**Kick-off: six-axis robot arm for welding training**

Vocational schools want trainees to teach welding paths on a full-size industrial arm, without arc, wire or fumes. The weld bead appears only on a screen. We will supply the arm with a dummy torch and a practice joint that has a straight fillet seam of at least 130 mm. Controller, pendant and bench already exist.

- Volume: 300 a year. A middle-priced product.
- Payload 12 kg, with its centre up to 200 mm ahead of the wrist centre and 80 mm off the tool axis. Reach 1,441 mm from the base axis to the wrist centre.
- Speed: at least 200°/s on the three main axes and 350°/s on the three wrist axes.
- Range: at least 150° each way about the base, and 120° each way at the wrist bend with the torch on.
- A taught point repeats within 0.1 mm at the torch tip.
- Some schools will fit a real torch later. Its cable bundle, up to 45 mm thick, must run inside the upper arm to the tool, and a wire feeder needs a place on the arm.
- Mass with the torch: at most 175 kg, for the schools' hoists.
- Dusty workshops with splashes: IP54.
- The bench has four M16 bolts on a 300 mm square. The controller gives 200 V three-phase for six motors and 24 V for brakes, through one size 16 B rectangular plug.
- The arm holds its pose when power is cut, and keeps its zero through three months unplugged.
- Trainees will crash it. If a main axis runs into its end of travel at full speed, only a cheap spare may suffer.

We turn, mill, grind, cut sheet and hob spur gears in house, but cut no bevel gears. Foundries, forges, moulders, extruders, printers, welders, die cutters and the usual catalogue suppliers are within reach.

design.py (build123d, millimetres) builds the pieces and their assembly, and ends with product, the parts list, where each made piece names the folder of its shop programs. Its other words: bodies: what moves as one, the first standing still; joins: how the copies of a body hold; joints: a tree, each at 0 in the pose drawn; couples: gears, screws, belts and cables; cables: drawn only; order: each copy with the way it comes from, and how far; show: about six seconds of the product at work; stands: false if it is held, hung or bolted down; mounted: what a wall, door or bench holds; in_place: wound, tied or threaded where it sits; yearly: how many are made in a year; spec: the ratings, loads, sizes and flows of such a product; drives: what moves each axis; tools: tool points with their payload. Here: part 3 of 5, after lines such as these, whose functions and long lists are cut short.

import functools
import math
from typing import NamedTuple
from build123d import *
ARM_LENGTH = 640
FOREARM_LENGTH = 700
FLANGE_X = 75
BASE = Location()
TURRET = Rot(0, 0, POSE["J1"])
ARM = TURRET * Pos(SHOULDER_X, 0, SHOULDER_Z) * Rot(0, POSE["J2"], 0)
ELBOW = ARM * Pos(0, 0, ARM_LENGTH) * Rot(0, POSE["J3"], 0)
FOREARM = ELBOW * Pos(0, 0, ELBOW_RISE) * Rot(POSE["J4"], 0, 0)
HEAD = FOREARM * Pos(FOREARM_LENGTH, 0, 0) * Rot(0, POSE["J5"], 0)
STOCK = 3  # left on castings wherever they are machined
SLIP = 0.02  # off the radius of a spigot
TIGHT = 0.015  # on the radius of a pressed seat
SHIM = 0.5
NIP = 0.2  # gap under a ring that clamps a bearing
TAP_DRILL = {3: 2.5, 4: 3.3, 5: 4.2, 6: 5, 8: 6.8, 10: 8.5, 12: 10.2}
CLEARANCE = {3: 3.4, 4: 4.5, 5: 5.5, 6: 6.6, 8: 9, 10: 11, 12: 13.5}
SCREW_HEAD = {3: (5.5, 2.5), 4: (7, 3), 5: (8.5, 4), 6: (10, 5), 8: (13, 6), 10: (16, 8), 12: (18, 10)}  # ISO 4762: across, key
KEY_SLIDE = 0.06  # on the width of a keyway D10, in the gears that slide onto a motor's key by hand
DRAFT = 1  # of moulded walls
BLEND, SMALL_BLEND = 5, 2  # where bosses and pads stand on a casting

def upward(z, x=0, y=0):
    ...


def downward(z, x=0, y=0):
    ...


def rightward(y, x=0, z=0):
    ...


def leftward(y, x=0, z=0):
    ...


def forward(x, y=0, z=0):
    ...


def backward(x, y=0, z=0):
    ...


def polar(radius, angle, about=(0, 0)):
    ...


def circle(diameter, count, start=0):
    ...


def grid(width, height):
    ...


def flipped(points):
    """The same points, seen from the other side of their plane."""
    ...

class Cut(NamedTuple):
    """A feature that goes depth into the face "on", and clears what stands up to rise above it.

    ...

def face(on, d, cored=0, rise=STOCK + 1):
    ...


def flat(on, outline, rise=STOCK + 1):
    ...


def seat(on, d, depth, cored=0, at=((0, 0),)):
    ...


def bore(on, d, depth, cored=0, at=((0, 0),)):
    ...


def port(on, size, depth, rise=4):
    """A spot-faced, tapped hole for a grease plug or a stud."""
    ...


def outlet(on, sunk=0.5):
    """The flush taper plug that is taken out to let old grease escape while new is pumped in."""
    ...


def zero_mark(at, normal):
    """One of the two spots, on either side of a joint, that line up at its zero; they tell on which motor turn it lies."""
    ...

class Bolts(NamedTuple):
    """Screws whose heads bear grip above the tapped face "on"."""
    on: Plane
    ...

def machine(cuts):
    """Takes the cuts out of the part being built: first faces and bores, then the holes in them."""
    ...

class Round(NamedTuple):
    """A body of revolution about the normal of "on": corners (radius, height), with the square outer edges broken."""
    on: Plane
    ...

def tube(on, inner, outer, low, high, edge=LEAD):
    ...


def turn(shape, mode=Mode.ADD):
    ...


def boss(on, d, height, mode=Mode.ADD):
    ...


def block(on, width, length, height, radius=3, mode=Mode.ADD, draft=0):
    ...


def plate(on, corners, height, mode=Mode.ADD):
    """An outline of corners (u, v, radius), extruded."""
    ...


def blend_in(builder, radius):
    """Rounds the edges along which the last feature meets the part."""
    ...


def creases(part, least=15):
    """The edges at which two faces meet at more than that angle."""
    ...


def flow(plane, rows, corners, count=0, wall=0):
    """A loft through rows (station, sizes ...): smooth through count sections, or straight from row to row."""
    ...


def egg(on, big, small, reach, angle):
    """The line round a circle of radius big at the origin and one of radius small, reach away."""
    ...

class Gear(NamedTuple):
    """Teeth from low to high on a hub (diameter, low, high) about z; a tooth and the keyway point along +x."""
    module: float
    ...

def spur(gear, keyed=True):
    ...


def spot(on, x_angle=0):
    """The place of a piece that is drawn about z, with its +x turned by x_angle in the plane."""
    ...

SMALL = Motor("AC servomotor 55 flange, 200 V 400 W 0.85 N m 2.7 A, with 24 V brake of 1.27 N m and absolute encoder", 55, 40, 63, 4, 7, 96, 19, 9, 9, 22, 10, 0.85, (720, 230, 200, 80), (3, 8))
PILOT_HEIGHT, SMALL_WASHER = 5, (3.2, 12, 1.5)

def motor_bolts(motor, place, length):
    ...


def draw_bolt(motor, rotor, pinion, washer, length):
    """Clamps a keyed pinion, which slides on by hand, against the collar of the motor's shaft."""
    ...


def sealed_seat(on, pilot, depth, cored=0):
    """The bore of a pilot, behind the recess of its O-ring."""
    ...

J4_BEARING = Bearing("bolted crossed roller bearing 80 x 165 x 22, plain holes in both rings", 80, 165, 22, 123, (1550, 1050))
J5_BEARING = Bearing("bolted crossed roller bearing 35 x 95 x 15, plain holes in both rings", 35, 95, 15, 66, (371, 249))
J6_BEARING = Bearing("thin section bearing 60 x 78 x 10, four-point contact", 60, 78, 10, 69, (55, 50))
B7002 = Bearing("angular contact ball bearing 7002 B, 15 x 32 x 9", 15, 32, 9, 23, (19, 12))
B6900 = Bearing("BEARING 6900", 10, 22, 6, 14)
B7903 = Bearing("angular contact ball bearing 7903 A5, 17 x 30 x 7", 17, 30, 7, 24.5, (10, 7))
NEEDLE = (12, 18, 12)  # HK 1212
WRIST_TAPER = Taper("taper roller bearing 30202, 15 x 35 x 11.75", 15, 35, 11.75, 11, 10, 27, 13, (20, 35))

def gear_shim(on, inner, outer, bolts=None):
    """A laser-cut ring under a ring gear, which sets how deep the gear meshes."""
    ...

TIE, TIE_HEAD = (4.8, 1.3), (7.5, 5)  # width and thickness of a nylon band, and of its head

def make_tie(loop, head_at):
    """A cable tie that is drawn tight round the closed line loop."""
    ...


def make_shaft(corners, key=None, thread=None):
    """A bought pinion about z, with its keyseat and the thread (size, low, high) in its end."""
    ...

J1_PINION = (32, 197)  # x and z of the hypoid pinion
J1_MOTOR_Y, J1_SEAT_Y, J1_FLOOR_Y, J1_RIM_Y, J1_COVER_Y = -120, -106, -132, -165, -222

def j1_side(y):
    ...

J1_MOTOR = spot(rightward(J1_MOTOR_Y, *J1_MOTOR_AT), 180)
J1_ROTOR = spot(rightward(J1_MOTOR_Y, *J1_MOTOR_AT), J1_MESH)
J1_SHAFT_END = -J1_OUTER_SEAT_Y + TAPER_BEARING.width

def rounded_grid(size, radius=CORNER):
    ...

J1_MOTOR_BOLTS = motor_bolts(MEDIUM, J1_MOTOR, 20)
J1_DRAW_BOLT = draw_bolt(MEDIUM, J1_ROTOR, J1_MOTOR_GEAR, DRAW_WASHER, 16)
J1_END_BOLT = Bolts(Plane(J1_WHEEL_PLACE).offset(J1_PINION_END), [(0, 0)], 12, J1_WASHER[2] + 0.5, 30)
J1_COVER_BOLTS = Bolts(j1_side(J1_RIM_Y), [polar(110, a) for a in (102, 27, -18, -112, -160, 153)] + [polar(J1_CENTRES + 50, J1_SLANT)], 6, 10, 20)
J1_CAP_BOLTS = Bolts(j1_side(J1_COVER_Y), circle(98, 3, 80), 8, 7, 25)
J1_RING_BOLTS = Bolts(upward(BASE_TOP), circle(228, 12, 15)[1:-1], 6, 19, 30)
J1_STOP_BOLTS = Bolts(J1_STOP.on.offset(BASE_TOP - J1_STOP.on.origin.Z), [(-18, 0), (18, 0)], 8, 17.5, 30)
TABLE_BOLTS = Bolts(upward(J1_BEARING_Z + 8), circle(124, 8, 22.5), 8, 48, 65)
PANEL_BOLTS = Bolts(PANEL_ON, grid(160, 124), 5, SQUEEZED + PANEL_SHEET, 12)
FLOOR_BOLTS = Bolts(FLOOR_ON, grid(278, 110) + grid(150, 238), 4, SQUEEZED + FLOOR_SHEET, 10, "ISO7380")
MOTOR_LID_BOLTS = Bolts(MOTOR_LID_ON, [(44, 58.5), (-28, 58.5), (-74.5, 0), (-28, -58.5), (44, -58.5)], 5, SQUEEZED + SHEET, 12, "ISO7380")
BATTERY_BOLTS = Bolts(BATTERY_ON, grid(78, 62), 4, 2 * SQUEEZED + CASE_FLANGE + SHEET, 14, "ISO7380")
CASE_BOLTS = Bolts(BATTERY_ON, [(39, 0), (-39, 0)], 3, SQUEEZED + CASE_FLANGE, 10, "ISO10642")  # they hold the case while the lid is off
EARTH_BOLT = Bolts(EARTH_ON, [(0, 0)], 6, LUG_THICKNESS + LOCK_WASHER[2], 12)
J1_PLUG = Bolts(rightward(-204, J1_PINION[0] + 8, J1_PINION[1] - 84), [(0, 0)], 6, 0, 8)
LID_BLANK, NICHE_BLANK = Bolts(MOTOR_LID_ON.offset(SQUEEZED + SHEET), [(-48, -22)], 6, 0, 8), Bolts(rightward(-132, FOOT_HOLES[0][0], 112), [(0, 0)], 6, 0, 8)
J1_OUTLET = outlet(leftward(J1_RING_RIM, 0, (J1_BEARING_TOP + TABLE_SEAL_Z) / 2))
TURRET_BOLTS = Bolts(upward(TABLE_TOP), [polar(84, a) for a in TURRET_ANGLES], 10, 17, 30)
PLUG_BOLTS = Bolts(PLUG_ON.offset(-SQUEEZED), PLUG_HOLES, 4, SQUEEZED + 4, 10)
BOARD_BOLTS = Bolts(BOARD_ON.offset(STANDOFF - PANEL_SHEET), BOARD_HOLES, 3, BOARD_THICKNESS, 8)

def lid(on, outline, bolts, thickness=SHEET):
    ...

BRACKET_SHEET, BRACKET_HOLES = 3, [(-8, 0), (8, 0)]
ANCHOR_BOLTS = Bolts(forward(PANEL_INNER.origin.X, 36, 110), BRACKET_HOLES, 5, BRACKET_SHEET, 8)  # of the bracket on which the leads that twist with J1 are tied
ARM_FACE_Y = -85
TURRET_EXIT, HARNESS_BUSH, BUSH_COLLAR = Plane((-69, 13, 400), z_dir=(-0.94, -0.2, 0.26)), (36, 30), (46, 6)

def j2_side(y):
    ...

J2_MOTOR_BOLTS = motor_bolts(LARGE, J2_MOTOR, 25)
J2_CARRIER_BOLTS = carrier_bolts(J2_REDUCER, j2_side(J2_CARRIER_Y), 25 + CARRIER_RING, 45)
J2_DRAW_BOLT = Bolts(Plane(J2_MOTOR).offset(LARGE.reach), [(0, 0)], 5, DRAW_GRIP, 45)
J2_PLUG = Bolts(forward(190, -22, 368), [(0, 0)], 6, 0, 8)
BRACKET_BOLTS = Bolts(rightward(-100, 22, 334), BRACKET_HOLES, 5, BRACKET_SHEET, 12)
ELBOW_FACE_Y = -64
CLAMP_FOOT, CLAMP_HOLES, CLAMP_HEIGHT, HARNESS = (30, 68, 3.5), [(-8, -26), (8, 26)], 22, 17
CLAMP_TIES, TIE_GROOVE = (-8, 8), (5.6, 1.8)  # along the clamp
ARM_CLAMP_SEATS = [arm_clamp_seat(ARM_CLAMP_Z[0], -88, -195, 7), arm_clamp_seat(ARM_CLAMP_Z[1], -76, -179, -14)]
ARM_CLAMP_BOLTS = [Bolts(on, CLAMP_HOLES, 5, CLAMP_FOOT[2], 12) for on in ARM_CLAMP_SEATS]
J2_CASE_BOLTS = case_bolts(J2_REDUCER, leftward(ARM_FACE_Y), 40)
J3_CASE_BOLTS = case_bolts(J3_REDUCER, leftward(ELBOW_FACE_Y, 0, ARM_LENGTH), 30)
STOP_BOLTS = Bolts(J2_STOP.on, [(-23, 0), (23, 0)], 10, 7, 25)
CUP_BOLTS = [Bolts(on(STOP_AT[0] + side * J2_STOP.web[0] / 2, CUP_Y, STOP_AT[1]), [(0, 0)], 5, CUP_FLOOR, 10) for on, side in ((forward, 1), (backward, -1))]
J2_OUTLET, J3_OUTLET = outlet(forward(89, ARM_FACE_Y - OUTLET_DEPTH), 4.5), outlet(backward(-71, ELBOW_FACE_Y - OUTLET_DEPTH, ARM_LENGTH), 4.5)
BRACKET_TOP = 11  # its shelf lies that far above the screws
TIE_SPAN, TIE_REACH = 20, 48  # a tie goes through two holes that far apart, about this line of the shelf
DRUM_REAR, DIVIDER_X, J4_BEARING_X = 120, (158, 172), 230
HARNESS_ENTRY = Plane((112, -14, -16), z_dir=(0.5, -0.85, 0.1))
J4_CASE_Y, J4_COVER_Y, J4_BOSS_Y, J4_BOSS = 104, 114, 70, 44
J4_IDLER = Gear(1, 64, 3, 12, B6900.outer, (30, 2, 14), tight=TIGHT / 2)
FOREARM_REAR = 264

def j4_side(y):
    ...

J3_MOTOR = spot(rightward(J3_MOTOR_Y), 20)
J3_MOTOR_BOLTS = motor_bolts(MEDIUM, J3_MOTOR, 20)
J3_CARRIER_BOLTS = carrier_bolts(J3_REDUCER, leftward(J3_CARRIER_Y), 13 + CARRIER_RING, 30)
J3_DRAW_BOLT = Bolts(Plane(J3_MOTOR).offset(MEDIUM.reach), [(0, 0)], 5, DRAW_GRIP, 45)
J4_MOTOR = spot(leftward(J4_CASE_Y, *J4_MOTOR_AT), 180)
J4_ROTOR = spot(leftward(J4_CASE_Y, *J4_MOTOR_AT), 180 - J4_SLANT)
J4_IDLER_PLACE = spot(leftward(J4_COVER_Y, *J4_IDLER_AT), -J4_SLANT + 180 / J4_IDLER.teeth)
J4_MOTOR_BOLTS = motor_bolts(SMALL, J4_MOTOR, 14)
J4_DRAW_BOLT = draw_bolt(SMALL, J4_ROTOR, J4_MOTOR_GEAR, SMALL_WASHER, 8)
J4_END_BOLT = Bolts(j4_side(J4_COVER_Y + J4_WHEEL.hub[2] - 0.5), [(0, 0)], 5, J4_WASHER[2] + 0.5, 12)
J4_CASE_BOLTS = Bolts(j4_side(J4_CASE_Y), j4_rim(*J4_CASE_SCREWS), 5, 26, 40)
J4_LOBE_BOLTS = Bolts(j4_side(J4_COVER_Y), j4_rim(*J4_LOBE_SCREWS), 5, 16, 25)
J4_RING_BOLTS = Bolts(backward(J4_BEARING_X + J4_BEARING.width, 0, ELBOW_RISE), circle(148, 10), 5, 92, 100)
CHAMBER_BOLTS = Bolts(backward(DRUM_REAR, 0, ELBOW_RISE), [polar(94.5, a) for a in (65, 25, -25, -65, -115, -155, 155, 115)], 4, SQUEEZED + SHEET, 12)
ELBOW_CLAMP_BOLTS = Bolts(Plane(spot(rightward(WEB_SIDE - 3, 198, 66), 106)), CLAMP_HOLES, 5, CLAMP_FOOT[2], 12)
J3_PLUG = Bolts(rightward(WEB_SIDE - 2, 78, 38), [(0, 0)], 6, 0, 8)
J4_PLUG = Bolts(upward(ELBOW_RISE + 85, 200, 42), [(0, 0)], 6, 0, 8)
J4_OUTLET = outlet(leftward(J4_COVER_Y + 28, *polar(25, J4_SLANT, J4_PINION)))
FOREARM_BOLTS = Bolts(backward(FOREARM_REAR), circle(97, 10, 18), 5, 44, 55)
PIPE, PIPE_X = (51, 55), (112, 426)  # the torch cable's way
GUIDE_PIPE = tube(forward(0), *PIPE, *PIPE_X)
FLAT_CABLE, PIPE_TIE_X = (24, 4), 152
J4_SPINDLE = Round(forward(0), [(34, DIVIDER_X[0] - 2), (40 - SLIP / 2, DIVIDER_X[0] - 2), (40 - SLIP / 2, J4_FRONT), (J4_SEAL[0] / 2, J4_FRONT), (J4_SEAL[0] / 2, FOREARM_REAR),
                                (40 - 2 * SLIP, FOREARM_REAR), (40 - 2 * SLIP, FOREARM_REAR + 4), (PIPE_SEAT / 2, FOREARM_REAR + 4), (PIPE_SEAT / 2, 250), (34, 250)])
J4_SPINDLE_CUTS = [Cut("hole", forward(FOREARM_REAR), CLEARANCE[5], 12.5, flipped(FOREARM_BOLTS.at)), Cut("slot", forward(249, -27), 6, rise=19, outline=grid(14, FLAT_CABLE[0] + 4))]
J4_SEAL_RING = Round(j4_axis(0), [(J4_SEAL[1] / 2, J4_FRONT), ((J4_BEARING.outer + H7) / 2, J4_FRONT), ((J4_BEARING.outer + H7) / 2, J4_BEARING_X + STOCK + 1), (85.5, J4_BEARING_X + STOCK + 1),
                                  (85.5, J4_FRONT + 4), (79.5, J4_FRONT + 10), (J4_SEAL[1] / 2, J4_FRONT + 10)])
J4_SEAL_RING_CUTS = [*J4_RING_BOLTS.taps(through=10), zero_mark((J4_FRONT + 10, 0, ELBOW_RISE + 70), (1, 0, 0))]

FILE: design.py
def make_j4_spindle():
    with BuildPart() as spindle:
        turn(J4_SPINDLE)
        machine(J4_SPINDLE_CUTS)
    return spindle.part


def make_j4_seal_ring():
    with BuildPart() as ring:
        turn(J4_SEAL_RING)
        machine(J4_SEAL_RING_CUTS)
    return ring.part


def make_guide_pipe():
    with BuildPart() as pipe:
        turn(GUIDE_PIPE)
    return pipe.part


def make_pipe_tie():
    r = PIPE[1] / 2
    return make_tie(egg(Plane.XY, r, r - 1, FLAT_CABLE[1] + 2, 180), (r + TIE_HEAD[1] / 2 + 0.3, 0))


LEAD_PLUG = (28, 15, 20)  # each half


def make_lead_plug():
    with BuildPart() as half:
        block(Plane.XY, *LEAD_PLUG, 2)
        block(upward(4, 0, LEAD_PLUG[1] / 2), 8, 4, 12, 1)  # latch
    return half.part


def make_j4_ring_gear():
    x = J4_BEARING_X
    with BuildPart() as gear:
        turn(Round(forward(0), [(40, x - SHIM), (57, x - SHIM), (57, x - 4), (66, x - 8), (66, 200.5), (53.5, 199.8), (53.5, x - 10), (40, x - 10)]))
        machine(FOREARM_BOLTS.holes())
    return gear.part


J4_SHIM_ON = backward(J4_BEARING_X)


def make_j4_gear_shim():
    return gear_shim(J4_SHIM_ON, J4_BEARING.bore, 114, FOREARM_BOLTS)


def ring_holes(bearing, points, size, sink=0):
    return Bolts(Plane.XY, points, size, bearing.width - sink, 0).holes(sink and sink + 1)


# ================================================================ forearm
FOREARM_FRONT, FOREARM_WALL, COVER_WALL = 561, 5, 3
# x, tube side, cover side, half height, where the cover's chamfer starts, half height of its crown
FOREARM_ROWS = [(274, 49, -102, 58, -86, 30), (281, 51, -116, 63, -94, 30), (296, 51, -126, 63.5, -101, 29), (455, 51, -124, 63.5, -105, 29), (546, 51, -120, 49, -112, 39), (FOREARM_FRONT + STOCK, 51, -119, 47.5, -112, 40)]
SCOOP = [(420, 70, 0), (432, 6, 22), (470, -18, 40), (580, -25, 0), (580, 70, 0)]  # the open channel ahead of the tube, in plan
SEAM_REAR, SEAM_SLOPE, COVER_END = (274, -68), 9.5, 545


def seam_y(x):
    return SEAM_REAR[1] - (x - SEAM_REAR[0]) * math.tan(math.radians(SEAM_SLOPE))


TROUGH = [(287, -58, 7), (456, -58, 6), (477, -39, 6), (513, -39, 5), (523, -29, 5), (540, -29, 6)]
TROUGH += flipped(TROUGH)[::-1]
TROUGH_FLOOR, WRIST_MOTOR_X, BRACKET_Y = -34, 414, -36

COVER_BOLTS = [Bolts(rightward(seam_y(x) - 1, x), [(0, z), (0, -z)], 4, 2.5, 12) for x, z in ((282, 45), (400, 62), (528, 38))]
COVER_EARS = [Plane(COVER_BOLTS[1].on.location * Pos(*at, COVER_BOLTS[1].grip)) for at in COVER_BOLTS[1].at]
SCALLOP, SCALLOP_SPANS = (25, 7), [(-16, 7.5), (-7.5, 7.5), (-7.5, 7.5)]  # height and radius, and from where to where about each screw; the rear ones are open behind
COVER_BLEND, SCALLOP_BACKS = COVER_WALL / 2, (9.5, 9.5, 7.5)
SPARE_PLUG = outlet(downward(-64, 416, -82), 1.3)  # closes the hole for a user's cable clamp

WRIST_OFFSET = 19  # the hypoid pinions lie that far above and below the J4 axis
WRIST_PINIONS = {"J5": (-83, WRIST_OFFSET), "J6": (-86, -WRIST_OFFSET)}
WRIST_HYPOIDS, BEVEL_TEETH = {"J5": 45, "J6": 20}, (21, 30)
WRIST_MOTOR_GEAR = Gear(0.8, 23, SMALL.collar, 22.5, SMALL.shaft, (14, SMALL.collar, 22.5), slide=KEY_SLIDE)
WRIST_WHEEL = Gear(0.8, 32, 0, 11, 10, (16, 0, 19))
WRIST_CENTRES, WRIST_SLANT = WRIST_WHEEL.module * (WRIST_WHEEL.teeth + WRIST_MOTOR_GEAR.teeth) / 2, {"J5": 26, "J6": -26}
WRIST_MOTORS = {axis: polar(WRIST_CENTRES, WRIST_SLANT[axis], at) for axis, at in WRIST_PINIONS.items()}
WRIST_WHEEL_X, BRACKET_MIDDLE, BRACKET_FRONT, BRACKET_LID_Y = 424, 433, 470, -101
WRIST_MOTOR = {axis: spot(forward(WRIST_MOTOR_X, *at), 180) for axis, at in WRIST_MOTORS.items()}
WRIST_ROTOR = {axis: spot(forward(WRIST_MOTOR_X, *at), WRIST_SLANT[axis] + 180) for axis, at in WRIST_MOTORS.items()}
# a gap faces the motor, and the cross pin and the coupling's screws the cover
WRIST_WHEEL_PLACE = {axis: spot(forward(WRIST_WHEEL_X, *at), WRIST_SLANT[axis] + teeth * 360 / WRIST_WHEEL.teeth) for (axis, at), teeth in zip(WRIST_PINIONS.items(), (13.5, -13.5))}
WRIST_MOTOR_BOLTS = {axis: motor_bolts(SMALL, place, 14) for axis, place in WRIST_MOTOR.items()}
WRIST_DRAW_BOLTS = [draw_bolt(SMALL, rotor, WRIST_MOTOR_GEAR, SMALL_WASHER, 8) for rotor in WRIST_ROTOR.values()]
WRIST_BRACKET_BOLTS = Bolts(rightward(BRACKET_Y, BRACKET_MIDDLE), [(0, 52), (0, -52)], 5, 8, 16)
BRACKET_DOWELS = [(0, 34), (0, -34)]
WRIST_BOLTS = Bolts(forward(FOREARM_FRONT), [(-34, 36), (-34, -36), (-109, 38), (-109, -38)], 6, 9, 20)
WRIST_DOWELS = [(-60, 36), (-60, -36)]
PINION_SEAL, PINION_SEAL_X = (12, 22, 7), FOREARM_FRONT - 1.5  # they keep the wrist's grease out of the trough
PIPE_SLEEVE, PIPE_SLEEVE_X = (61, 12), 408  # rubber, between the guide pipe's front end and its cored hole


def forearm_corners(tube_side, cover_side, half, chamfer_y, crown):
    top = [(tube_side, half - 13, 44), (-30, half, 20), (chamfer_y, half - 1.5, 12), (cover_side, crown, 9)]
    return top + flipped(top)[::-1]


def beyond_seam(rear, front, draft, mode, over=0):
    """All that lies on the cover's side of the seam, and so far over it."""
    lean = 80 * math.tan(math.radians(draft))
    plate(upward(-100, 0, over), [(rear, seam_y(rear), 0), (front, seam_y(front), 0), (front - lean, seam_y(front) - 80, 0), (rear + lean, seam_y(rear) - 80, 0)], 200, mode)


def forearm_skin():
    add(flow(forward, FOREARM_ROWS, forearm_corners))
    for on in COVER_EARS:
        turn(Round(on, [(0, 0), (4.9, 0), (5.3, -18), (0.4, -29), (0, -29)], 0))


@functools.cache
def forearm_core():
    with BuildPart() as core:
        add(flow(rightward, [(TROUGH_FLOOR, TROUGH), (-140, TROUGH)], list))
        block(rightward(TROUGH_FLOOR + 2, BRACKET_MIDDLE), 28, 118, TROUGH_FLOOR - BRACKET_Y + 2 + STOCK, 5, Mode.SUBTRACT)  # pad of the motor bracket
        block(rightward(-20, 295), 28, 42, 28, 4)  # way of the motor leads
        plate(forward(290), [(45, -44, 40), (45, 44, 40), (TROUGH_FLOOR + FOREARM_WALL, 56, 6), (TROUGH_FLOOR + FOREARM_WALL, -56, 6)], 120)
        boss(forward(245), 73, 47)
        boss(forward(PIPE_SLEEVE_X - 2), PIPE_SLEEVE[0], PIPE_SLEEVE[1] + 2)
        boss(forward(400), PIPE[1] + 2, 45)
    return core.part


@functools.cache
def forearm_outside():
    with BuildPart() as forearm:
        forearm_skin()
        plate(upward(-80), SCOOP, 160, Mode.SUBTRACT)
        beyond_seam(SEAM_REAR[0] - 4, COVER_END, 0, Mode.SUBTRACT)
        turn(Round(forward(0), [(0, FOREARM_REAR - STOCK), (55, FOREARM_REAR - STOCK), (55.5, 280), (42, 289), (0, 289)], 0))
        boss(forward(400), PIPE[1] + 2, 180, Mode.SUBTRACT)
        blend_in(forearm, SMALL_BLEND)
    return forearm.part


FOREARM_CUTS = [
    face(backward(FOREARM_REAR), 114, 73),
    seat(backward(FOREARM_REAR), 80, 5, 73),
    *FOREARM_BOLTS.taps(),
    flat(forward(FOREARM_FRONT), [(-121, -50), (-18, -50), (-18, 50), (-121, 50)]),
    bore(forward(FOREARM_FRONT), 16, 23, at=list(WRIST_PINIONS.values())),
    seat(forward(FOREARM_FRONT), PINION_SEAL[1], FOREARM_FRONT - PINION_SEAL_X + PINION_SEAL[2], 16, list(WRIST_PINIONS.values())),
    *WRIST_BOLTS.taps(), Cut("dowel", forward(FOREARM_FRONT), 6, 9, WRIST_DOWELS),
    Cut("slot", WRIST_BRACKET_BOLTS.on, 16, rise=STOCK + 1, outline=grid(44, 115)),
    *WRIST_BRACKET_BOLTS.taps(), Cut("dowel", WRIST_BRACKET_BOLTS.on, 4, 6, BRACKET_DOWELS), *(tap for bolts in COVER_BOLTS for tap in bolts.taps()),
    zero_mark((268, 0, 55.2), (0, 0, 1)), *SPARE_PLUG.taps(through=6),
]


def make_forearm():
    with BuildPart() as forearm:
        add(forearm_outside())
        add(forearm_core(), mode=Mode.SUBTRACT)
        machine(FOREARM_CUTS)
    return forearm.part


def scallops(bolts, span, height, radius=SCALLOP[1], wall=0):
    """The hollows in the cover's flanks in which the heads of a pair of its screws lie."""
    length, (rear, front), room = SCALLOP[0], span, SCREW_HEAD[bolts.size][0] / 2 + COVER_BLEND
    for u, v in bolts.at:
        on = Plane(bolts.on.location * Pos(u + (rear + front) / 2, v + math.copysign(length / 2 - room, v), height))
        with BuildPart() as scallop:
            block(on, front - rear + 2 * wall, length + 2 * wall, 60, radius, draft=-DRAFT)
            fillet(scallop.faces().sort_by(Axis.Y)[-1].edges(), COVER_BLEND)
        add(scallop.part, mode=Mode.SUBTRACT)


def cover_hollow():
    rear, front = SEAM_REAR[0] + COVER_WALL + 0.5, COVER_END - COVER_WALL - 0.3
    rows = [(x + COVER_WALL * (x < 300), *sizes) for x, *sizes in FOREARM_ROWS[:-1]]
    with BuildPart() as hollow:
        add(flow(forward, rows, forearm_corners, wall=COVER_WALL))
        beyond_seam(rear, front, DRAFT, Mode.INTERSECT, over=2)
        for bolts, span, radius in zip(COVER_BOLTS, SCALLOP_SPANS, SCALLOP_BACKS):
            scallops(bolts, span, -9, radius, COVER_WALL - 0.5)
        fillet([edge for edge in creases(hollow.part) if (edge @ 0.5).Y < seam_y((edge @ 0.5).X) + 1.9], COVER_BLEND)
    return hollow.part


def make_forearm_cover():
    with BuildPart() as cover:
        forearm_skin()
        beyond_seam(SEAM_REAR[0] + 0.2, COVER_END - 0.3, DRAFT, Mode.INTERSECT)
        add(cover_hollow(), mode=Mode.SUBTRACT)
        for bolts, span in zip(COVER_BOLTS, SCALLOP_SPANS):
            scallops(bolts, span, bolts.grip)
            machine(bolts.holes(through=bolts.grip + 2))
    return cover.part


# The bracket is also the closed grease room of both spur pairs
WRIST_BRACKET = [(WRIST_MOTOR_X, -56.5), (451, -56.5), (BRACKET_FRONT, -38)]
WRIST_BRACKET += flipped(WRIST_BRACKET)[::-1]
GEAR_ROOM, GEAR_LID, GEAR_LID_SHEET, SHAFT_SEAT = (22, 86, 50), (38, 94), 4, 24
GEAR_LID_BOLTS = Bolts(rightward(BRACKET_LID_Y, BRACKET_MIDDLE), grid(30, 80), 3, GEAR_LID_SHEET, 10)
GEAR_LID_PLUGS = [outlet(rightward(BRACKET_LID_Y - GEAR_LID_SHEET, BRACKET_MIDDLE, z)) for z in (34, -35)]
WHEEL_PIN, WHEEL_PIN_Z = (3, 16), 15  # a slotted spring pin, ISO 8752, which grips both a wheel's hub and its drive shaft
WHEEL_PIN_WALL, WHEEL_PIN_CHAMFER, WHEEL_PIN_SLOT = 0.6, 0.6, 0.36
# Through these holes in the floor an anvil backs each hub while its pin is pressed in, so that the bearings take no load; they are then plugged
ANVIL_PLUGS = Bolts(leftward(BRACKET_Y, WRIST_WHEEL_X + WHEEL_PIN_Z - 1), [(0, 18), (0, -18)], 10, -2.5, 10, "ISO4026")
GEAR_LID_CUTS = [tap for plug in GEAR_LID_PLUGS for tap in plug.taps(through=GEAR_LID_SHEET)]
WRIST_BRACKET_CUTS = [
    Cut("slot", GEAR_LID_BOLTS.on.offset(-GEAR_ROOM[2]), 14, rise=GEAR_ROOM[2], outline=grid(*GEAR_ROOM[:2])),
    *(Cut("slot", rightward(BRACKET_Y - WRIST_BRACKET_BOLTS.grip, BRACKET_MIDDLE, z), 14, rise=BRACKET_Y - WRIST_BRACKET_BOLTS.grip - BRACKET_LID_Y, outline=grid(14.2, 20)) for z in (57, -57)),
    *(Cut("slot", rightward(BRACKET_LID_Y + 4, BRACKET_MIDDLE, z), 14, rise=4, outline=grid(64, 16)) for z in (60, -60)),  # room for the cover's shoulders
    *GEAR_LID_BOLTS.taps(), *ANVIL_PLUGS.taps(through=BRACKET_Y - BRACKET_LID_Y - GEAR_ROOM[2]),
    Cut("hole", leftward(BRACKET_Y, BRACKET_MIDDLE), CLEARANCE[5], WRIST_BRACKET_BOLTS.grip + 0.5, WRIST_BRACKET_BOLTS.at), Cut("dowel", leftward(BRACKET_Y, BRACKET_MIDDLE), 4.03, 7, BRACKET_DOWELS),
    *(cut for at in WRIST_MOTORS.values() for cut in (*sealed_seat(backward(WRIST_MOTOR_X, *at), SMALL.pilot, PILOT_HEIGHT + 0.5), bore(backward(WRIST_MOTOR_X, *at), 24, 11))),
    *(tap for bolts in WRIST_MOTOR_BOLTS.values() for tap in bolts.taps(through=8)),
    bore(forward(BRACKET_FRONT), 18, SHAFT_SEAT + 2.5, at=list(WRIST_PINIONS.values())),
    seat(forward(BRACKET_FRONT), B6900.outer - TIGHT, SHAFT_SEAT, 18, list(WRIST_PINIONS.values())),
]


def make_wrist_motor_bracket():
    with BuildPart() as bracket:
        plate(rightward(BRACKET_Y), [(*corner, 0) for corner in WRIST_BRACKET], BRACKET_Y - BRACKET_LID_Y)
        machine(WRIST_BRACKET_CUTS)
    return bracket.part


def make_wrist_gear_lid():
    with BuildPart() as cover:
        lid(GEAR_LID_BOLTS.on, rounded_grid(GEAR_LID, 4), GEAR_LID_BOLTS, GEAR_LID_SHEET)
        machine(GEAR_LID_CUTS)
    return cover.part


# Along a drive shaft, from its wheel
SHAFT_COLLAR = (BRACKET_FRONT - SHAFT_SEAT + B6900.width - WRIST_WHEEL_X, BRACKET_FRONT - B6900.width - WRIST_WHEEL_X)
SHAFT_SEAL_X = BRACKET_FRONT - (SHAFT_SEAT + PINION_SEAL[2]) / 2  # a lip seal runs on the collar, between an open bearing and a sealed one
COUPLING, COUPLING_HUB, COUPLING_Z = (34, 38), 13, 48
DRIVE_SHAFT = Round(Plane.XY, [(0, 0), (5, 0), (5, SHAFT_COLLAR[0]), (PINION_SEAL[0] / 2, SHAFT_COLLAR[0]), (PINION_SEAL[0] / 2, SHAFT_COLLAR[1]), (5, SHAFT_COLLAR[1]), (5, COUPLING_Z + COUPLING_HUB), (0, COUPLING_Z + COUPLING_HUB)], 0.3)
WHEEL_PIN_CUTS = [Cut("dowel", forward(8, 0, WHEEL_PIN_Z), WHEEL_PIN[0], 17)]
COUPLING_BOLTS = Bolts(forward(-0.5, 12, COUPLING_Z), [(0, 5), (0, COUPLING[1] - 5)], 3, 5, 12)  # across the slits of its hubs


def make_drive_shaft():
    with BuildPart() as shaft:
        turn(DRIVE_SHAFT)
        machine(WHEEL_PIN_CUTS)
    return shaft.part


def make_coupling():
    """Two clamp hubs and, between two disc packs, a spacer that takes up the shafts' offset."""
    (d, length), ends = COUPLING, (upward(COUPLING_Z), downward(COUPLING_Z + COUPLING[1]))
    with BuildPart() as coupling:
        turn(tube(ends[0], DRIVE_SHAFT.corners[1][0] * 2, d, 0, length))
        boss(ends[1], PINION_SEAL[0], length - COUPLING_HUB, Mode.SUBTRACT)
        for on in ends:
            turn(tube(on, d - 6, d + 2, COUPLING_HUB, COUPLING_HUB + 2, 0), Mode.SUBTRACT)
        with Locations((0, d / 4, COUPLING_Z + 5), (0, d / 4, COUPLING_Z + length - 5)):
            Box(1, d / 2 + 1, 10, mode=Mode.SUBTRACT)
        machine([*COUPLING_BOLTS.holes(sink=12, through=4), *COUPLING_BOLTS.taps()])
    return coupling.part


def make_wrist_wheel():
    with BuildPart() as wheel:
        add(spur(WRIST_WHEEL, keyed=False))
        machine(WHEEL_PIN_CUTS)
    return wheel.part


def make_wheel_pin():
    """As it sits in its hole, from z = 0 down; its slot faces -y, and is turned into the line of the load."""
    d, length = WHEEL_PIN
    with BuildPart() as pin:
        with Locations((0, 0, -length / 2)):
            Cylinder(d / 2, length)
            chamfer(pin.edges().filter_by(GeomType.CIRCLE), WHEEL_PIN_CHAMFER, 0.5 * WHEEL_PIN_WALL)
            Cylinder(d / 2 - WHEEL_PIN_WALL, length, mode=Mode.SUBTRACT)
        with Locations((0, -d / 2, -length / 2)):
            Box(WHEEL_PIN_SLOT, d, length, mode=Mode.SUBTRACT)
    return pin.part


def make_wrist_motor_pinion():
    return spur(WRIST_MOTOR_GEAR)


# ================================================================ wrist
WRIST_DRUM, WRIST_INNER, WRIST_OUTER, J5_ROOM = (108, 98), -45, -102, 73  # the drum tapers toward its cover
J5_BEARING_Y, HUB_Y = -53, -42
PINION_COLLAR, NEEDLE_X = 4, 646
TAPER_SEAT = 2 * (SHIM + WRIST_TAPER.width) + PINION_COLLAR  # depth of the seat of a pinion's two taper rollers, face to face
WRIST_SEAT_X = FOREARM_FRONT + WRIST_BOLTS.grip
# x, inner and outer side, half height, blend
NECK_ROWS = [(FOREARM_FRONT + 6, -42, -114, 45, 9), (592, -44, -112, 44, 12), (612, -54, -109, 42, 16), (645, -54, -105, 42, 18), (668, -50, -102, 42, 18), (690, -49, -99, 44, 18)]
J5_SEAL, J6_SEAL = (80, 95, 6), (72, 80, 5)


def j5_side(y):
    return leftward(y, FOREARM_LENGTH)


J5_BEARING_BOLTS = Bolts(j5_side(J5_BEARING_Y - J5_BEARING.width), circle(83, 8), 4, J5_BEARING.width - 4.4, 20)
WRIST_COVER_BOLTS = Bolts(rightward(WRIST_OUTER, FOREARM_LENGTH), circle(86, 3, 180), 4, 3, 10, "ISO7380")
WRIST_PLUG = Bolts(upward(48.5, FOREARM_LENGTH, -91), [(0, 0)], 6, 0, 8, "ISO7380")


def wrist_core():
    with BuildPart() as core:
        boss(j5_side(-120), J5_ROOM - 2 * STOCK, 80)
        boss(j5_side(J5_BEARING_Y - J5_BEARING.width + STOCK), J5_BEARING.outer - 2 * STOCK, 38)
    return core.part


@functools.cache
def wrist_outside():
    with BuildPart() as wrist:
        add(flow(forward, NECK_ROWS, lambda inner, outer, half, blend: [(inner, half, blend), (outer, half, blend), (outer, -half, blend), (inner, -half, blend)], 9))
        plate(forward(FOREARM_FRONT - STOCK), [(-25, -46, 5), (-25, 46, 5), (-116, 46, 9), (-116, -46, 9)], 10 + STOCK)
        blend_in(wrist, SMALL_BLEND)
        turn(Round(j5_side(0), [(0, WRIST_OUTER - STOCK), (WRIST_DRUM[1] / 2, WRIST_OUTER - STOCK), (WRIST_DRUM[0] / 2, WRIST_INNER + STOCK), (0, WRIST_INNER + STOCK)], 0))
        blend_in(wrist, BLEND)
        boss(forward(550), PIPE[1] + 2, 30, Mode.SUBTRACT)
        for y, z in WRIST_BOLTS.at:  # room for the screws' heads
            boss(forward(WRIST_SEAT_X + STOCK, y, z), 11.6, 102, Mode.SUBTRACT)
    return wrist.part


WRIST_CUTS = [
    face(j5_side(WRIST_INNER), WRIST_DRUM[0] + 2, J5_BEARING.outer - 2 * STOCK),
    seat(j5_side(WRIST_INNER), J5_BEARING.outer, WRIST_INNER - J5_BEARING_Y + J5_BEARING.width, J5_ROOM - 2 * STOCK),
    *J5_BEARING_BOLTS.taps(),
    face(WRIST_COVER_BOLTS.on, WRIST_DRUM[1] + 2, J5_ROOM - 2 * STOCK, rise=4.5),
    bore(WRIST_COVER_BOLTS.on, J5_ROOM, J5_BEARING_Y - J5_BEARING.width - WRIST_OUTER + 1, J5_ROOM - 2 * STOCK),
    seat(WRIST_COVER_BOLTS.on, 78, 4, J5_ROOM),
    *WRIST_COVER_BOLTS.taps(),
    flat(backward(FOREARM_FRONT), [(-118, -48), (-20, -48), (-20, 48), (-118, 48)]),
    seat(backward(FOREARM_FRONT), WRIST_TAPER.outer, TAPER_SEAT, 20, flipped(WRIST_PINIONS.values())),
    Cut("hole", backward(FOREARM_FRONT), 20, NEEDLE_X - FOREARM_FRONT - 2, flipped(WRIST_PINIONS.values())),
    Cut("dowel", backward(FOREARM_FRONT), NEEDLE[1] - 2 * TIGHT, NEEDLE_X + NEEDLE[2] - FOREARM_FRONT, flipped(WRIST_PINIONS.values())),
    Cut("hole", backward(FOREARM_FRONT), 15, 115, flipped(WRIST_PINIONS.values())),
    Cut("dowel", backward(FOREARM_FRONT), 6.03, 8, WRIST_DOWELS),
    Cut("hole", backward(FOREARM_FRONT), CLEARANCE[6], WRIST_BOLTS.grip + STOCK + 0.5, WRIST_BOLTS.at),
    *(Cut("slot", side(y, WRIST_SEAT_X + 4, z), 6, rise=16, outline=grid(8, 30)) for side, y, up in ((rightward, -103.5, 45), (leftward, -40, 41)) for z in (up, -up)),  # seats of the heads
    *port(WRIST_PLUG.on, 6, 14), zero_mark((FOREARM_LENGTH, -49, 53.4), (0, 0, 1)),
]


def make_wrist_housing():
    with BuildPart() as wrist:
        add(wrist_outside())
        add(wrist_core(), mode=Mode.SUBTRACT)
        machine(WRIST_CUTS)
    return wrist.part


WRIST_COVER = Round(WRIST_COVER_BOLTS.on, [(36.5, -3.5), (39 - SLIP, -3.5), (39 - SLIP, 0), (48.5, 0), (48.5, 3), (47, 5), (43, 6.5), (28, 8), (0, 8), (0, 4.5), (20, 4.5), (20, 1), (36.5, 1)])
WRIST_COVER_CUTS = WRIST_COVER_BOLTS.holes(sink=6)


def make_wrist_cover():
    with BuildPart() as cover:
        turn(WRIST_COVER)
        machine(WRIST_COVER_CUTS)
    return cover.part


def make_wrist_pinion():
    """The hypoid pinion of J5 or J6, drawn on from its drive shaft: tail, two journals and their collar, needle track and teeth."""
    rear, track, tip = (x - WRIST_WHEEL_X for x in (FOREARM_FRONT + SHIM, NEEDLE_X, FOREARM_LENGTH - 18))
    start, tail, journal, collar = COUPLING_Z + COUPLING[1] - COUPLING_HUB, PINION_SEAL[0] / 2, (WRIST_TAPER.bore + TIGHT) / 2, rear + WRIST_TAPER.width
    needle, front = NEEDLE[0] / 2 - SLIP, collar + PINION_COLLAR
    return make_shaft([(0, start), (tail, start), (tail, rear), (journal, rear), (journal, collar), (10, collar), (10, front), (journal, front), (journal, front + WRIST_TAPER.width),
                       (7, front + WRIST_TAPER.width + 1), (7, track - 4), (needle, track - 2), (needle, track + NEEDLE[2] + 3), (5, track + NEEDLE[2] + 6), (5, tip - 11), (4.2, tip), (0, tip)])


# The head's frame has its origin at the wrist centre.
J5_GEAR_Y = J5_BEARING_Y - J5_BEARING.width
HUB_END = J5_GEAR_Y - 4
J5_GEAR_BOLTS = Bolts(rightward(J5_BEARING_Y), circle(45, 8), 4, J5_BEARING_Y - HUB_END, 25)
HEAD_BOLTS = Bolts(leftward(HUB_Y), [polar(35, a) for a in (80, 125, 180, -125, -80)], 4, 12, 20)
# Two more lie inside the barrel, so that the joint is clamped all round; a key reaches them through plugged holes in the far wall
HEAD_FRONT_BOLTS = Bolts(HEAD_BOLTS.on, [polar(35, a) for a in (40, -40)], 4, 5.5, 14)
ACCESS_PLUGS = Bolts(leftward(44), HEAD_FRONT_BOLTS.at, 10, -0.5, 10, "ISO4026")
HEAD_DOWEL, CROSS_WASHER = [polar(35, 152)], (6.4, 24, 2)
CROSS_END, SPLINE = 99.5, (15, 14.8, 74)  # DIN 5480 W 17 x 1: teeth, root diameter, where it begins
J6_END_BOLT = Bolts(rightward(-CROSS_END), [(0, 0)], 6, CROSS_WASHER[2] + 0.5, 16, "ISO7380")
J5_HUB = Round(leftward(0), [(B7903.outer / 2, HUB_Y), (J5_SEAL[0] / 2 - SLIP, HUB_Y), (J5_SEAL[0] / 2 - SLIP, J5_BEARING_Y + 1), (29, J5_BEARING_Y + 1), (29, J5_BEARING_Y), (17.5 - SLIP / 2, J5_BEARING_Y),
                             (17.5 - SLIP / 2, HUB_END), (B7903.outer / 2, HUB_END), (B7903.outer / 2, HUB_END + B7903.width), (13.3, HUB_END + B7903.width), (13.3, HUB_Y - B7903.width), (B7903.outer / 2, HUB_Y - B7903.width)], 0.3)
J5_HUB_CUTS = [*J5_GEAR_BOLTS.taps(through=11), *HEAD_BOLTS.taps(through=10), *HEAD_FRONT_BOLTS.taps(through=10), Cut("dowel", HEAD_BOLTS.on, 4.03, 6.5, HEAD_DOWEL)]


def make_j5_hub():
    with BuildPart() as hub:
        turn(J5_HUB)
        machine(J5_HUB_CUTS)
    return hub.part


CROSS_SPACER = tube(leftward(0), B7903.bore + 0.1, 22, HUB_END + B7903.width + SHIM, HUB_Y - B7903.width, 0.3)


def make_cross_shaft_spacer():
    with BuildPart() as spacer:
        turn(CROSS_SPACER)
    return spacer.part


def make_j5_ring_gear():
    with BuildPart() as gear:
        turn(Round(leftward(0), [(17.5, J5_GEAR_Y - SHIM), (35, J5_GEAR_Y - SHIM), (35, -77.4), (27, -77.8), (27, HUB_END), (17.5, HUB_END)], 0.3))
        machine(J5_GEAR_BOLTS.holes())
    return gear.part


J5_SHIM_ON = rightward(J5_GEAR_Y)


def make_j5_gear_shim():
    return gear_shim(J5_SHIM_ON, J5_BEARING.bore, 58, J5_GEAR_BOLTS)


def spline(low, high, play, mode):
    """The gaps of the cross shaft's spline, or less the play the teeth of its hub; straight flanks for involutes."""
    teeth, root, _ = SPLINE
    with BuildSketch(upward(low)) as gaps:
        with PolarLocations(root / 2 + play, teeth):
            Polygon((0, -0.5 + play), (1.5, -1.35 + play), (1.5, 1.35 - play), (0, 0.5 - play), align=None)
    extrude(gaps.sketch, high - low, dir=(0, 0, 1), mode=mode)


def make_j6_ring_gear():
    """About z, which points to the robot's right."""
    r, back = B7903.bore / 2, CROSS_END + 0.5
    with BuildPart() as gear:
        turn(Round(Plane.XY, [(r, SHIM - HUB_END), (11, SHIM - HUB_END), (12.5, 74), (12.5, 96), (27, 96), (27, 91.2), (35, 91.6), (35, back), (r, back)], 0.3))
        spline(SPLINE[2] + 1, CROSS_END, 0.01, Mode.ADD)
    return gear.part


def make_bevel_pinion():
    slope, r, shoulder = BEVEL_TEETH[0] / BEVEL_TEETH[1], B7903.bore / 2, -HUB_Y - SHIM
    with BuildPart() as pinion:
        add(make_shaft([(0, 31), (31 * slope - 0.3, 31), (37 * slope - 0.3, 37), (23, 40.5), (11, 40.5), (11, shoulder), (r, shoulder), (r, CROSS_END), (0, CROSS_END)], thread=(6, CROSS_END - 16, CROSS_END)))
        spline(SPLINE[2], CROSS_END, 0, Mode.SUBTRACT)
    return pinion.part


EAR, EAR_Y = 100, (-44, -25.5)
J6_BEARING_X, J6_ROOM, HEAD_FRONT = 50, 75, 62
J6_BEARING_FRONT = J6_BEARING_X + J6_BEARING.width
J6_CAP_BOLTS = Bolts(forward(HEAD_FRONT), [polar(45, a) for a in (0, 45, 90, 135, 225, 270, 315)], 4, 6.5, 14)
BEVEL_SET_SCREWS = Bolts(upward(35, 41), [(-4, 0), (4, 0)], 4, -0.7, 8, "ISO4026")  # their tips stand in seats of the flange
WRIST_OUTLET = outlet(leftward(44.6, 34))
FLANGE_O_RING, FLANGE_GROOVE = (55, 1.5), Cut("groove", forward(18.5), 57.4, 2, cored=55.4)  # it seals the flange's tail


def head_core():
    with BuildPart() as core:
        turn(Round(forward(0), [(0, 0), (25, 0), (25, 24), (34.5, 24), (34.5, 80), (0, 80)], 0))
    return core.part


@functools.cache
def head_outside():
    with BuildPart() as head:
        turn(Round(forward(0), [(0, 14), (36, 14), (43, 20), (45, 42), (50, 48), (50, HEAD_FRONT - NIP + STOCK), (0, HEAD_FRONT - NIP + STOCK)], 0))
        turn(Round(leftward(0), [(0, EAR_Y[0] - STOCK), (EAR / 2, EAR_Y[0] - STOCK), (EAR / 2, EAR_Y[1] - 5), (EAR / 2 - 5, EAR_Y[1]), (0, EAR_Y[1])], 0))
        for at in ACCESS_PLUGS.at:
            boss(Plane(ACCESS_PLUGS.on.location * Pos(*at, -26)), 18, 26)
    return head.part


HEAD_CUTS = [
    face(rightward(EAR_Y[0]), 114, rise=8),
    seat(rightward(EAR_Y[0]), J5_SEAL[0], HUB_Y - EAR_Y[0]),
    bore(rightward(HUB_Y), 56, 12),
    Cut("dowel", rightward(HUB_Y), 4, 6, flipped(HEAD_DOWEL)),
    face(forward(HEAD_FRONT - NIP), 102, 69),
    seat(forward(HEAD_FRONT - NIP), J6_BEARING.outer, HEAD_FRONT - NIP - J6_BEARING_X, 69),
    bore(forward(J6_BEARING_X), J6_ROOM, J6_BEARING_X - 21, 50),
    bore(forward(21), FLANGE_GROOVE.cored, 8, 50), FLANGE_GROOVE,
    *J6_CAP_BOLTS.taps(), *HEAD_BOLTS.holes(sink=6), *WRIST_OUTLET.taps(through=7.5), zero_mark((0, -39, EAR / 2), (0, 0, 1)),
    Cut("sink", HEAD_FRONT_BOLTS.on.offset(HEAD_FRONT_BOLTS.grip), TAP_DRILL[10], at=HEAD_FRONT_BOLTS.at, rise=ACCESS_PLUGS.on.origin.Y - HUB_Y - HEAD_FRONT_BOLTS.grip),
    Cut("hole", rightward(HUB_Y), CLEARANCE[4], HEAD_FRONT_BOLTS.grip + 3, HEAD_FRONT_BOLTS.at), *ACCESS_PLUGS.taps(through=16),
]


def make_wrist_head():
    with BuildPart() as head:
        add(head_outside())
        add(head_core(), mode=Mode.SUBTRACT)
        machine(HEAD_CUTS)
    return head.part


J6_CAP_FRONT, J6_CAP_ACROSS = 73, 100
J6_CAP = Round(forward(0), [(37, J6_BEARING_FRONT), (J6_BEARING.outer / 2 - SLIP, J6_BEARING_FRONT), (J6_BEARING.outer / 2 - SLIP, HEAD_FRONT), (54.5, HEAD_FRONT), (54.5, J6_CAP_FRONT - 3), (51, J6_CAP_FRONT),
                            (J6_SEAL[1] / 2, J6_CAP_FRONT), (J6_SEAL[1] / 2, J6_CAP_FRONT - J6_SEAL[2]), (37, J6_CAP_FRONT - J6_SEAL[2])])  # its pilot clamps the bearing
J6_CAP_CUTS = [*J6_CAP_BOLTS.holes(sink=5), zero_mark((68, -J6_CAP_ACROSS / 2, 0), (0, -1, 0))]


def make_j6_cap():
    with BuildPart() as cap:
        turn(J6_CAP)
        with BuildSketch(forward(J6_BEARING_FRONT)):
            RegularPolygon(J6_CAP_ACROSS / 2, 8, major_radius=False, rotation=22.5)
        extrude(amount=J6_CAP_FRONT - J6_BEARING_FRONT, mode=Mode.INTERSECT)
        machine(J6_CAP_CUTS)
    return cap.part


PASSAGE = 50
TOOL_CIRCLE = 61  # the tool face: bore 50 H7, eight M4 and a pin hole 4 H7, which points to the right at zero
TOOL_BOLTS, TOOL_DOWEL = Bolts(forward(FLANGE_X), circle(TOOL_CIRCLE, 8, 22.5), 4, 8, 14), [(-TOOL_CIRCLE / 2, 0)]
TOOL_FLANGE = Round(forward(0), [(PASSAGE / 2, 14), (26.5, 14), (27.5 - SLIP, 15.5), (27.5 - SLIP, 21), (27.5 + 3 * TIGHT, 22), (27.5 + 3 * TIGHT, J6_BEARING_X + 0.5), (30, J6_BEARING_X + 0.5), (30, J6_BEARING_FRONT), (33, J6_BEARING_FRONT), (33, 63),
                                 (J6_SEAL[0] / 2, 63), (J6_SEAL[0] / 2, FLANGE_X), (PASSAGE / 2, FLANGE_X)], 0.3)
TOOL_FLANGE_CUTS = [*TOOL_BOLTS.taps(), Cut("dowel", TOOL_BOLTS.on, 4, 6, TOOL_DOWEL), Cut("sink", BEVEL_SET_SCREWS.on.offset(BEVEL_SET_SCREWS.grip - BEVEL_SET_SCREWS.length), 4.2, at=BEVEL_SET_SCREWS.at, rise=1.5)]


def make_tool_flange():
    with BuildPart() as flange:
        turn(TOOL_FLANGE)
        machine(TOOL_FLANGE_CUTS)
    return flange.part


def make_bevel_gear():
    slope = BEVEL_TEETH[0] / BEVEL_TEETH[1]
    with BuildPart() as gear:
        turn(Round(forward(0), [(27.5, 23), (31, 31 * slope + 0.3), (37, 37 * slope + 0.3), (37, 30), (35, 32), (35, J6_BEARING_X - 1), (33, J6_BEARING_X - 1), (33, J6_BEARING_X), (27.5, J6_BEARING_X)], 0.3))
        with Locations(BEVEL_SET_SCREWS.on), Locations(*BEVEL_SET_SCREWS.at):
            Cylinder(BEVEL_SET_SCREWS.size / 2, 18, mode=Mode.SUBTRACT)
    return gear.part


# ================================================================ torch
TORCH = forward(FLANGE_X)
COLLAR_Z, COLLAR_THREAD = (50, 80), (78, 1.5)
NECK, NECK_Z, BODY_END, HOLDER_Z, TIP_END, WIRE = 16, (140, 335), 176, (318, 352), 418, (2, 24)  # the wire bends first in a crash
TIP_THREAD, STUD = 12, 27
RELIEF = 3
TORCH_ADAPTER = Round(TORCH, [(20, -4), (PASSAGE / 2 - SLIP, -4), (PASSAGE / 2 - SLIP, 0), (41, 0), (41, COLLAR_Z[0]), (39, COLLAR_Z[0]), (39, 63), (35, 63), (35, 8), (20, 8)])
TORCH_ADAPTER_CUTS = [*TOOL_BOLTS.holes(), Cut("dowel", TOOL_BOLTS.on.offset(TOOL_BOLTS.grip), 4.03, TOOL_BOLTS.grip + 0.5, TOOL_DOWEL), zero_mark((FLANGE_X + 4, -41, 0), (0, -1, 0))]
TORCH_COLLAR = tube(TORCH, COLLAR_THREAD[0], 90, *COLLAR_Z, 1)
TORCH_BODY = Round(TORCH, [(30, 67), (39, 67), (39, COLLAR_Z[1]), (43, COLLAR_Z[1]), (43, 102), (36, 111), (26, 113), (26, 136), (23, 140), (21, 142), (21, BODY_END),
                           (NECK / 2 + SLIP, BODY_END), (NECK / 2 + SLIP, NECK_Z[0]), (0, NECK_Z[0]), (0, 100), (30, 100)])
NECK_SET_SCREWS = Bolts(upward(21, FLANGE_X + 158), [(-8, 0), (8, 0)], 5, -1, 12, "ISO4026")
TORCH_BODY_CUTS = [Cut("tap", NECK_SET_SCREWS.on, 5, 15, NECK_SET_SCREWS.at)]
TORCH_CONE = Round(TORCH, [(NECK / 2 + SLIP, BODY_END), (17, BODY_END), (17, BODY_END + 5), (10.5, BODY_END + 20), (NECK / 2 + SLIP, BODY_END + 20)])
TIP_HOLDER = Round(TORCH, [(NECK / 2 + 0.03, HOLDER_Z[0]), (11, HOLDER_Z[0]), (11, 334), (9.5, 337), (9.5, HOLDER_Z[1]), (TIP_THREAD / 2, HOLDER_Z[1]),
                           (TIP_THREAD / 2, HOLDER_Z[1] + STUD), (0, HOLDER_Z[1] + STUD), (0, NECK_Z[1]), (NECK / 2 + 0.03, NECK_Z[1])])
TORCH_TIP = Round(TORCH, [(0, HOLDER_Z[1]), (10, HOLDER_Z[1]), (12, HOLDER_Z[1] + 5), (12, 398), (10.5, 408), (6, TIP_END), (0, TIP_END)])
TORCH_TIP_CUTS = [Cut("tap", backward(FLANGE_X + HOLDER_Z[1]), TIP_THREAD, STUD + 3), Cut("dowel", TORCH.offset(TIP_END), WIRE[0] - 0.02, 12)]
# diameter, from and width of the grooves in which the threads run out
ADAPTER_RELIEF, BODY_RELIEF, HOLDER_RELIEF = (75.6, COLLAR_Z[0], RELIEF), (75.6, COLLAR_Z[1] - RELIEF, RELIEF), (9.4, HOLDER_Z[1], RELIEF)


def relief(groove, thread):
    diameter, low, width = groove
    turn(tube(TORCH, diameter, thread + 0.2, low, low + width, 0), Mode.SUBTRACT)


def make_torch_adapter():
    with BuildPart() as adapter:
        turn(TORCH_ADAPTER)
        relief(ADAPTER_RELIEF, COLLAR_THREAD[0])
        machine(TORCH_ADAPTER_CUTS)
    return adapter.part


def make_torch_collar():
    with BuildPart() as collar:
        turn(TORCH_COLLAR)
    return collar.part


def make_torch_body():
    with BuildPart() as body:
        turn(TORCH_BODY)
        relief(BODY_RELIEF, COLLAR_THREAD[0])
        machine(TORCH_BODY_CUTS)
    return body.part


def make_torch_cone():
    with BuildPart() as cone:
        turn(TORCH_CONE)
    return cone.part


def make_torch_neck():
    with BuildPart() as neck:
        turn(tube(TORCH, 0, NECK, *NECK_Z, 0))
    return neck.part


def make_tip_holder():
    with BuildPart() as holder:
        turn(TIP_HOLDER)
        relief(HOLDER_RELIEF, TIP_THREAD)
    return holder.part


def make_torch_tip():
    with BuildPart() as tip:
        turn(TORCH_TIP)
        machine(TORCH_TIP_CUTS)
    return tip.part


# ================================================================ practice joint
JOINT_AT, JOINT_PLATE, JOINT_WALL = (768, -20), (204, 70, 8), 12
JOINT_OUTLINE = [(-78, 4, 0), (78, 4, 0), (78, 56, 2), (-26, 56, 2), (-26, 114, 2), (-78, 114, 2)]


def make_practice_joint():
    with BuildPart() as joint:
        block(Plane.XY, *JOINT_PLATE, 4)
        plate(rightward(JOINT_WALL / 2), JOINT_OUTLINE, JOINT_WALL)
    return joint.part


# ================================================================ places of the bought pieces
J2_UNIT, J3_UNIT = leftward(ARM_FACE_Y).location, leftward(ELBOW_FACE_Y, 0, ARM_LENGTH).location
J2_CARRIER, J3_CARRIER = j2_side(ARM_FACE_Y).location, leftward(ELBOW_FACE_Y).location
MEDIUM_STATORS = [BASE * J1_MOTOR, ELBOW * J3_MOTOR]
MEDIUM_ROTORS = [BASE * J1_ROTOR, ELBOW * J3_MOTOR]
SMALL_STATORS = [ELBOW * J4_MOTOR, *(FOREARM * place for place in WRIST_MOTOR.values())]
SMALL_ROTORS = [ELBOW * J4_ROTOR, *(FOREARM * place for place in WRIST_ROTOR.values())]
SMALL_DRAW_BOLTS = [(ELBOW, J4_DRAW_BOLT), *((FOREARM, bolts) for bolts in WRIST_DRAW_BOLTS)]
WRIST_WHEELS = [FOREARM * place for place in WRIST_WHEEL_PLACE.values()]
TAPER_PLACES = [j1_side(J1_SEAT_Y).location, leftward(-J1_SHAFT_END, *J1_PINION).location]
B7002_PLACES = [ELBOW * j4_side(y).location for y in (J4_BOSS_Y, J4_COVER_Y - B7002.width)]

B6900_PLACES, SEALED_PLACES, SHAFT_SEAL_PLACES = ([FOREARM * forward(x, *at).location for at in WRIST_PINIONS.values()] for x in (BRACKET_FRONT - SHAFT_SEAT, BRACKET_FRONT - B6900.width, SHAFT_SEAL_X))
B6900_PLACES += [ELBOW * J4_IDLER_PLACE * Pos(0, 0, J4_IDLER.hub[1] + k * B6900.width) for k in range(2)]
WRIST_TAPER_PLACES = [FOREARM * on.location for at in WRIST_PINIONS.values() for on in (forward(FOREARM_FRONT + SHIM, *at), backward(FOREARM_FRONT + TAPER_SEAT - SHIM, *at))]
CROSS_SHIM_PLACES = [HEAD * rightward(y).location for y in (HUB_Y + SHIM, HUB_END + B7903.width + SHIM, HUB_END)]
J4_SHIM_PLACES = [ELBOW * j4_side(y - SHIM).location for y in (J4_BOSS_Y, J4_COVER_Y - B7002.width)]
BUSH_PLACES = [TURRET * TURRET_EXIT.location, ELBOW * HARNESS_ENTRY.location]
B7903_PLACES = [HEAD * rightward(y).location for y in (HUB_Y, HUB_END + B7903.width)]
CROSS_SHAFT = HEAD * rightward(0).location
CLAMP_PLACES = [*(ARM * on.location for on in ARM_CLAMP_SEATS), ELBOW * ELBOW_CLAMP_BOLTS.on.location]
CLAMP_TIE_PLACES = [place * rightward(v, 0, CLAMP_HEIGHT).location for place in CLAMP_PLACES for v in CLAMP_TIES]
BRACKET_PLACES = [TURRET * BRACKET_BOLTS.on.location, BASE * ANCHOR_BOLTS.on.location]
# The harness hangs under the turret's bracket; it and the J2 leads lie on the one in the base. Each tie's z runs away from the socket.
TIE_PLACES = [BRACKET_PLACES[0] * Plane((u * TIE_SPAN / 2, BRACKET_TOP - HARNESS / 2, TIE_REACH), (0, 0, 1), (1, 0, 0)).location for u in (-1, 1)]
TIE_PLACES += [BRACKET_PLACES[1] * Pos(u * TIE_SPAN, BRACKET_TOP + BRACKET_SHEET + HARNESS / 2, TIE_REACH + v * TIE_SPAN / 2) for u in (-1, 1) for v in (-1, 1)]
LEAD_PLUG_PLACES = [ELBOW * Plane((117, 50, 20), (0, 1, 0), (-1, 0, -0.7)).location, ELBOW * Plane((119, 62, 47), (0, -1, 0), (-1, 0, 0)).location]  # of the J4 motor, and of the wrist
REDUCER_SEATS = {"J2": ARM * J2_UNIT * Rot(180, 0, 0), "J3": ARM * J3_UNIT * Rot(180, 0, 0)}

# name: link, then the sets of screws. Every screw goes in with thread locker, which also seals plugs and through threads;
# the flat joints of the gear rooms and the forearm cover close on liquid gasket. Neither is drawn
SCREWS = {
    "Motor 90 screw": [(BASE, J1_MOTOR_BOLTS), (ELBOW, J3_MOTOR_BOLTS)],
    "Motor 130 screw": [(TURRET, J2_MOTOR_BOLTS)],
    "Motor 55 screw": [(ELBOW, J4_MOTOR_BOLTS), *((FOREARM, bolts) for bolts in WRIST_MOTOR_BOLTS.values())],
    "J1 draw screw": [(BASE, J1_DRAW_BOLT)],
    "Pinion draw screw": SMALL_DRAW_BOLTS,
    "J1 pinion screw": [(BASE, J1_END_BOLT)],
    "J1 cover screw": [(BASE, J1_COVER_BOLTS)],
    "J1 cap screw": [(BASE, J1_CAP_BOLTS)],
    "J1 ring screw": [(BASE, J1_RING_BOLTS)],
    "Table screw": [(TURRET, TABLE_BOLTS)],
    "Panel screw": [(BASE, PANEL_BOLTS)],
    "Floor screw": [(BASE, FLOOR_BOLTS)],
    "Socket screw": [(BASE, PLUG_BOLTS)],
    "Board screw": [(BASE, BOARD_BOLTS)],
    "Motor lid screw": [(BASE, MOTOR_LID_BOLTS)],
    "Battery lid screw": [(BASE, BATTERY_BOLTS)],
    "Battery case screw": [(BASE, CASE_BOLTS)],
    "Anchor screw": [(BASE, ANCHOR_BOLTS)],
    "Earth screw": [(BASE, EARTH_BOLT)],
    "Grease plug": [(BASE, J1_PLUG), (TURRET, J2_PLUG), (ELBOW, J3_PLUG), (ELBOW, J4_PLUG)],
    "Outlet plug": [(BASE, J1_OUTLET), (ARM, J2_OUTLET), (ARM, J3_OUTLET), (ELBOW, J4_OUTLET), (HEAD, WRIST_OUTLET), *((FOREARM, plug) for plug in (*GEAR_LID_PLUGS, SPARE_PLUG))],
    "Turret screw": [(TURRET, TURRET_BOLTS)],
    "J1 stop screw": [(BASE, J1_STOP_BOLTS)],
    "Blanking screw": [(BASE, LID_BLANK), (BASE, NICHE_BLANK)],
    "J2 case screw": [(ARM, J2_CASE_BOLTS)],
    "J2 carrier screw": [(TURRET, J2_CARRIER_BOLTS)],
    "Input gear screw": [(TURRET, J2_DRAW_BOLT), (ELBOW, J3_DRAW_BOLT)],
    "Stop screw": [(ARM, STOP_BOLTS)],
    "Cup screw": [(ARM, bolts) for bolts in CUP_BOLTS],
    "Bracket screw": [(TURRET, BRACKET_BOLTS)],
    "Clamp screw": [*((ARM, bolts) for bolts in ARM_CLAMP_BOLTS), (ELBOW, ELBOW_CLAMP_BOLTS)],
    "J3 case screw": [(ARM, J3_CASE_BOLTS)],
    "J3 carrier screw": [(ELBOW, J3_CARRIER_BOLTS)],
    "J4 pinion screw": [(ELBOW, J4_END_BOLT)],
    "J4 case screw": [(ELBOW, J4_CASE_BOLTS)],
    "J4 lobe screw": [(ELBOW, J4_LOBE_BOLTS)],
    "J4 ring screw": [(ELBOW, J4_RING_BOLTS)],
    "Chamber lid screw": [(ELBOW, CHAMBER_BOLTS)],
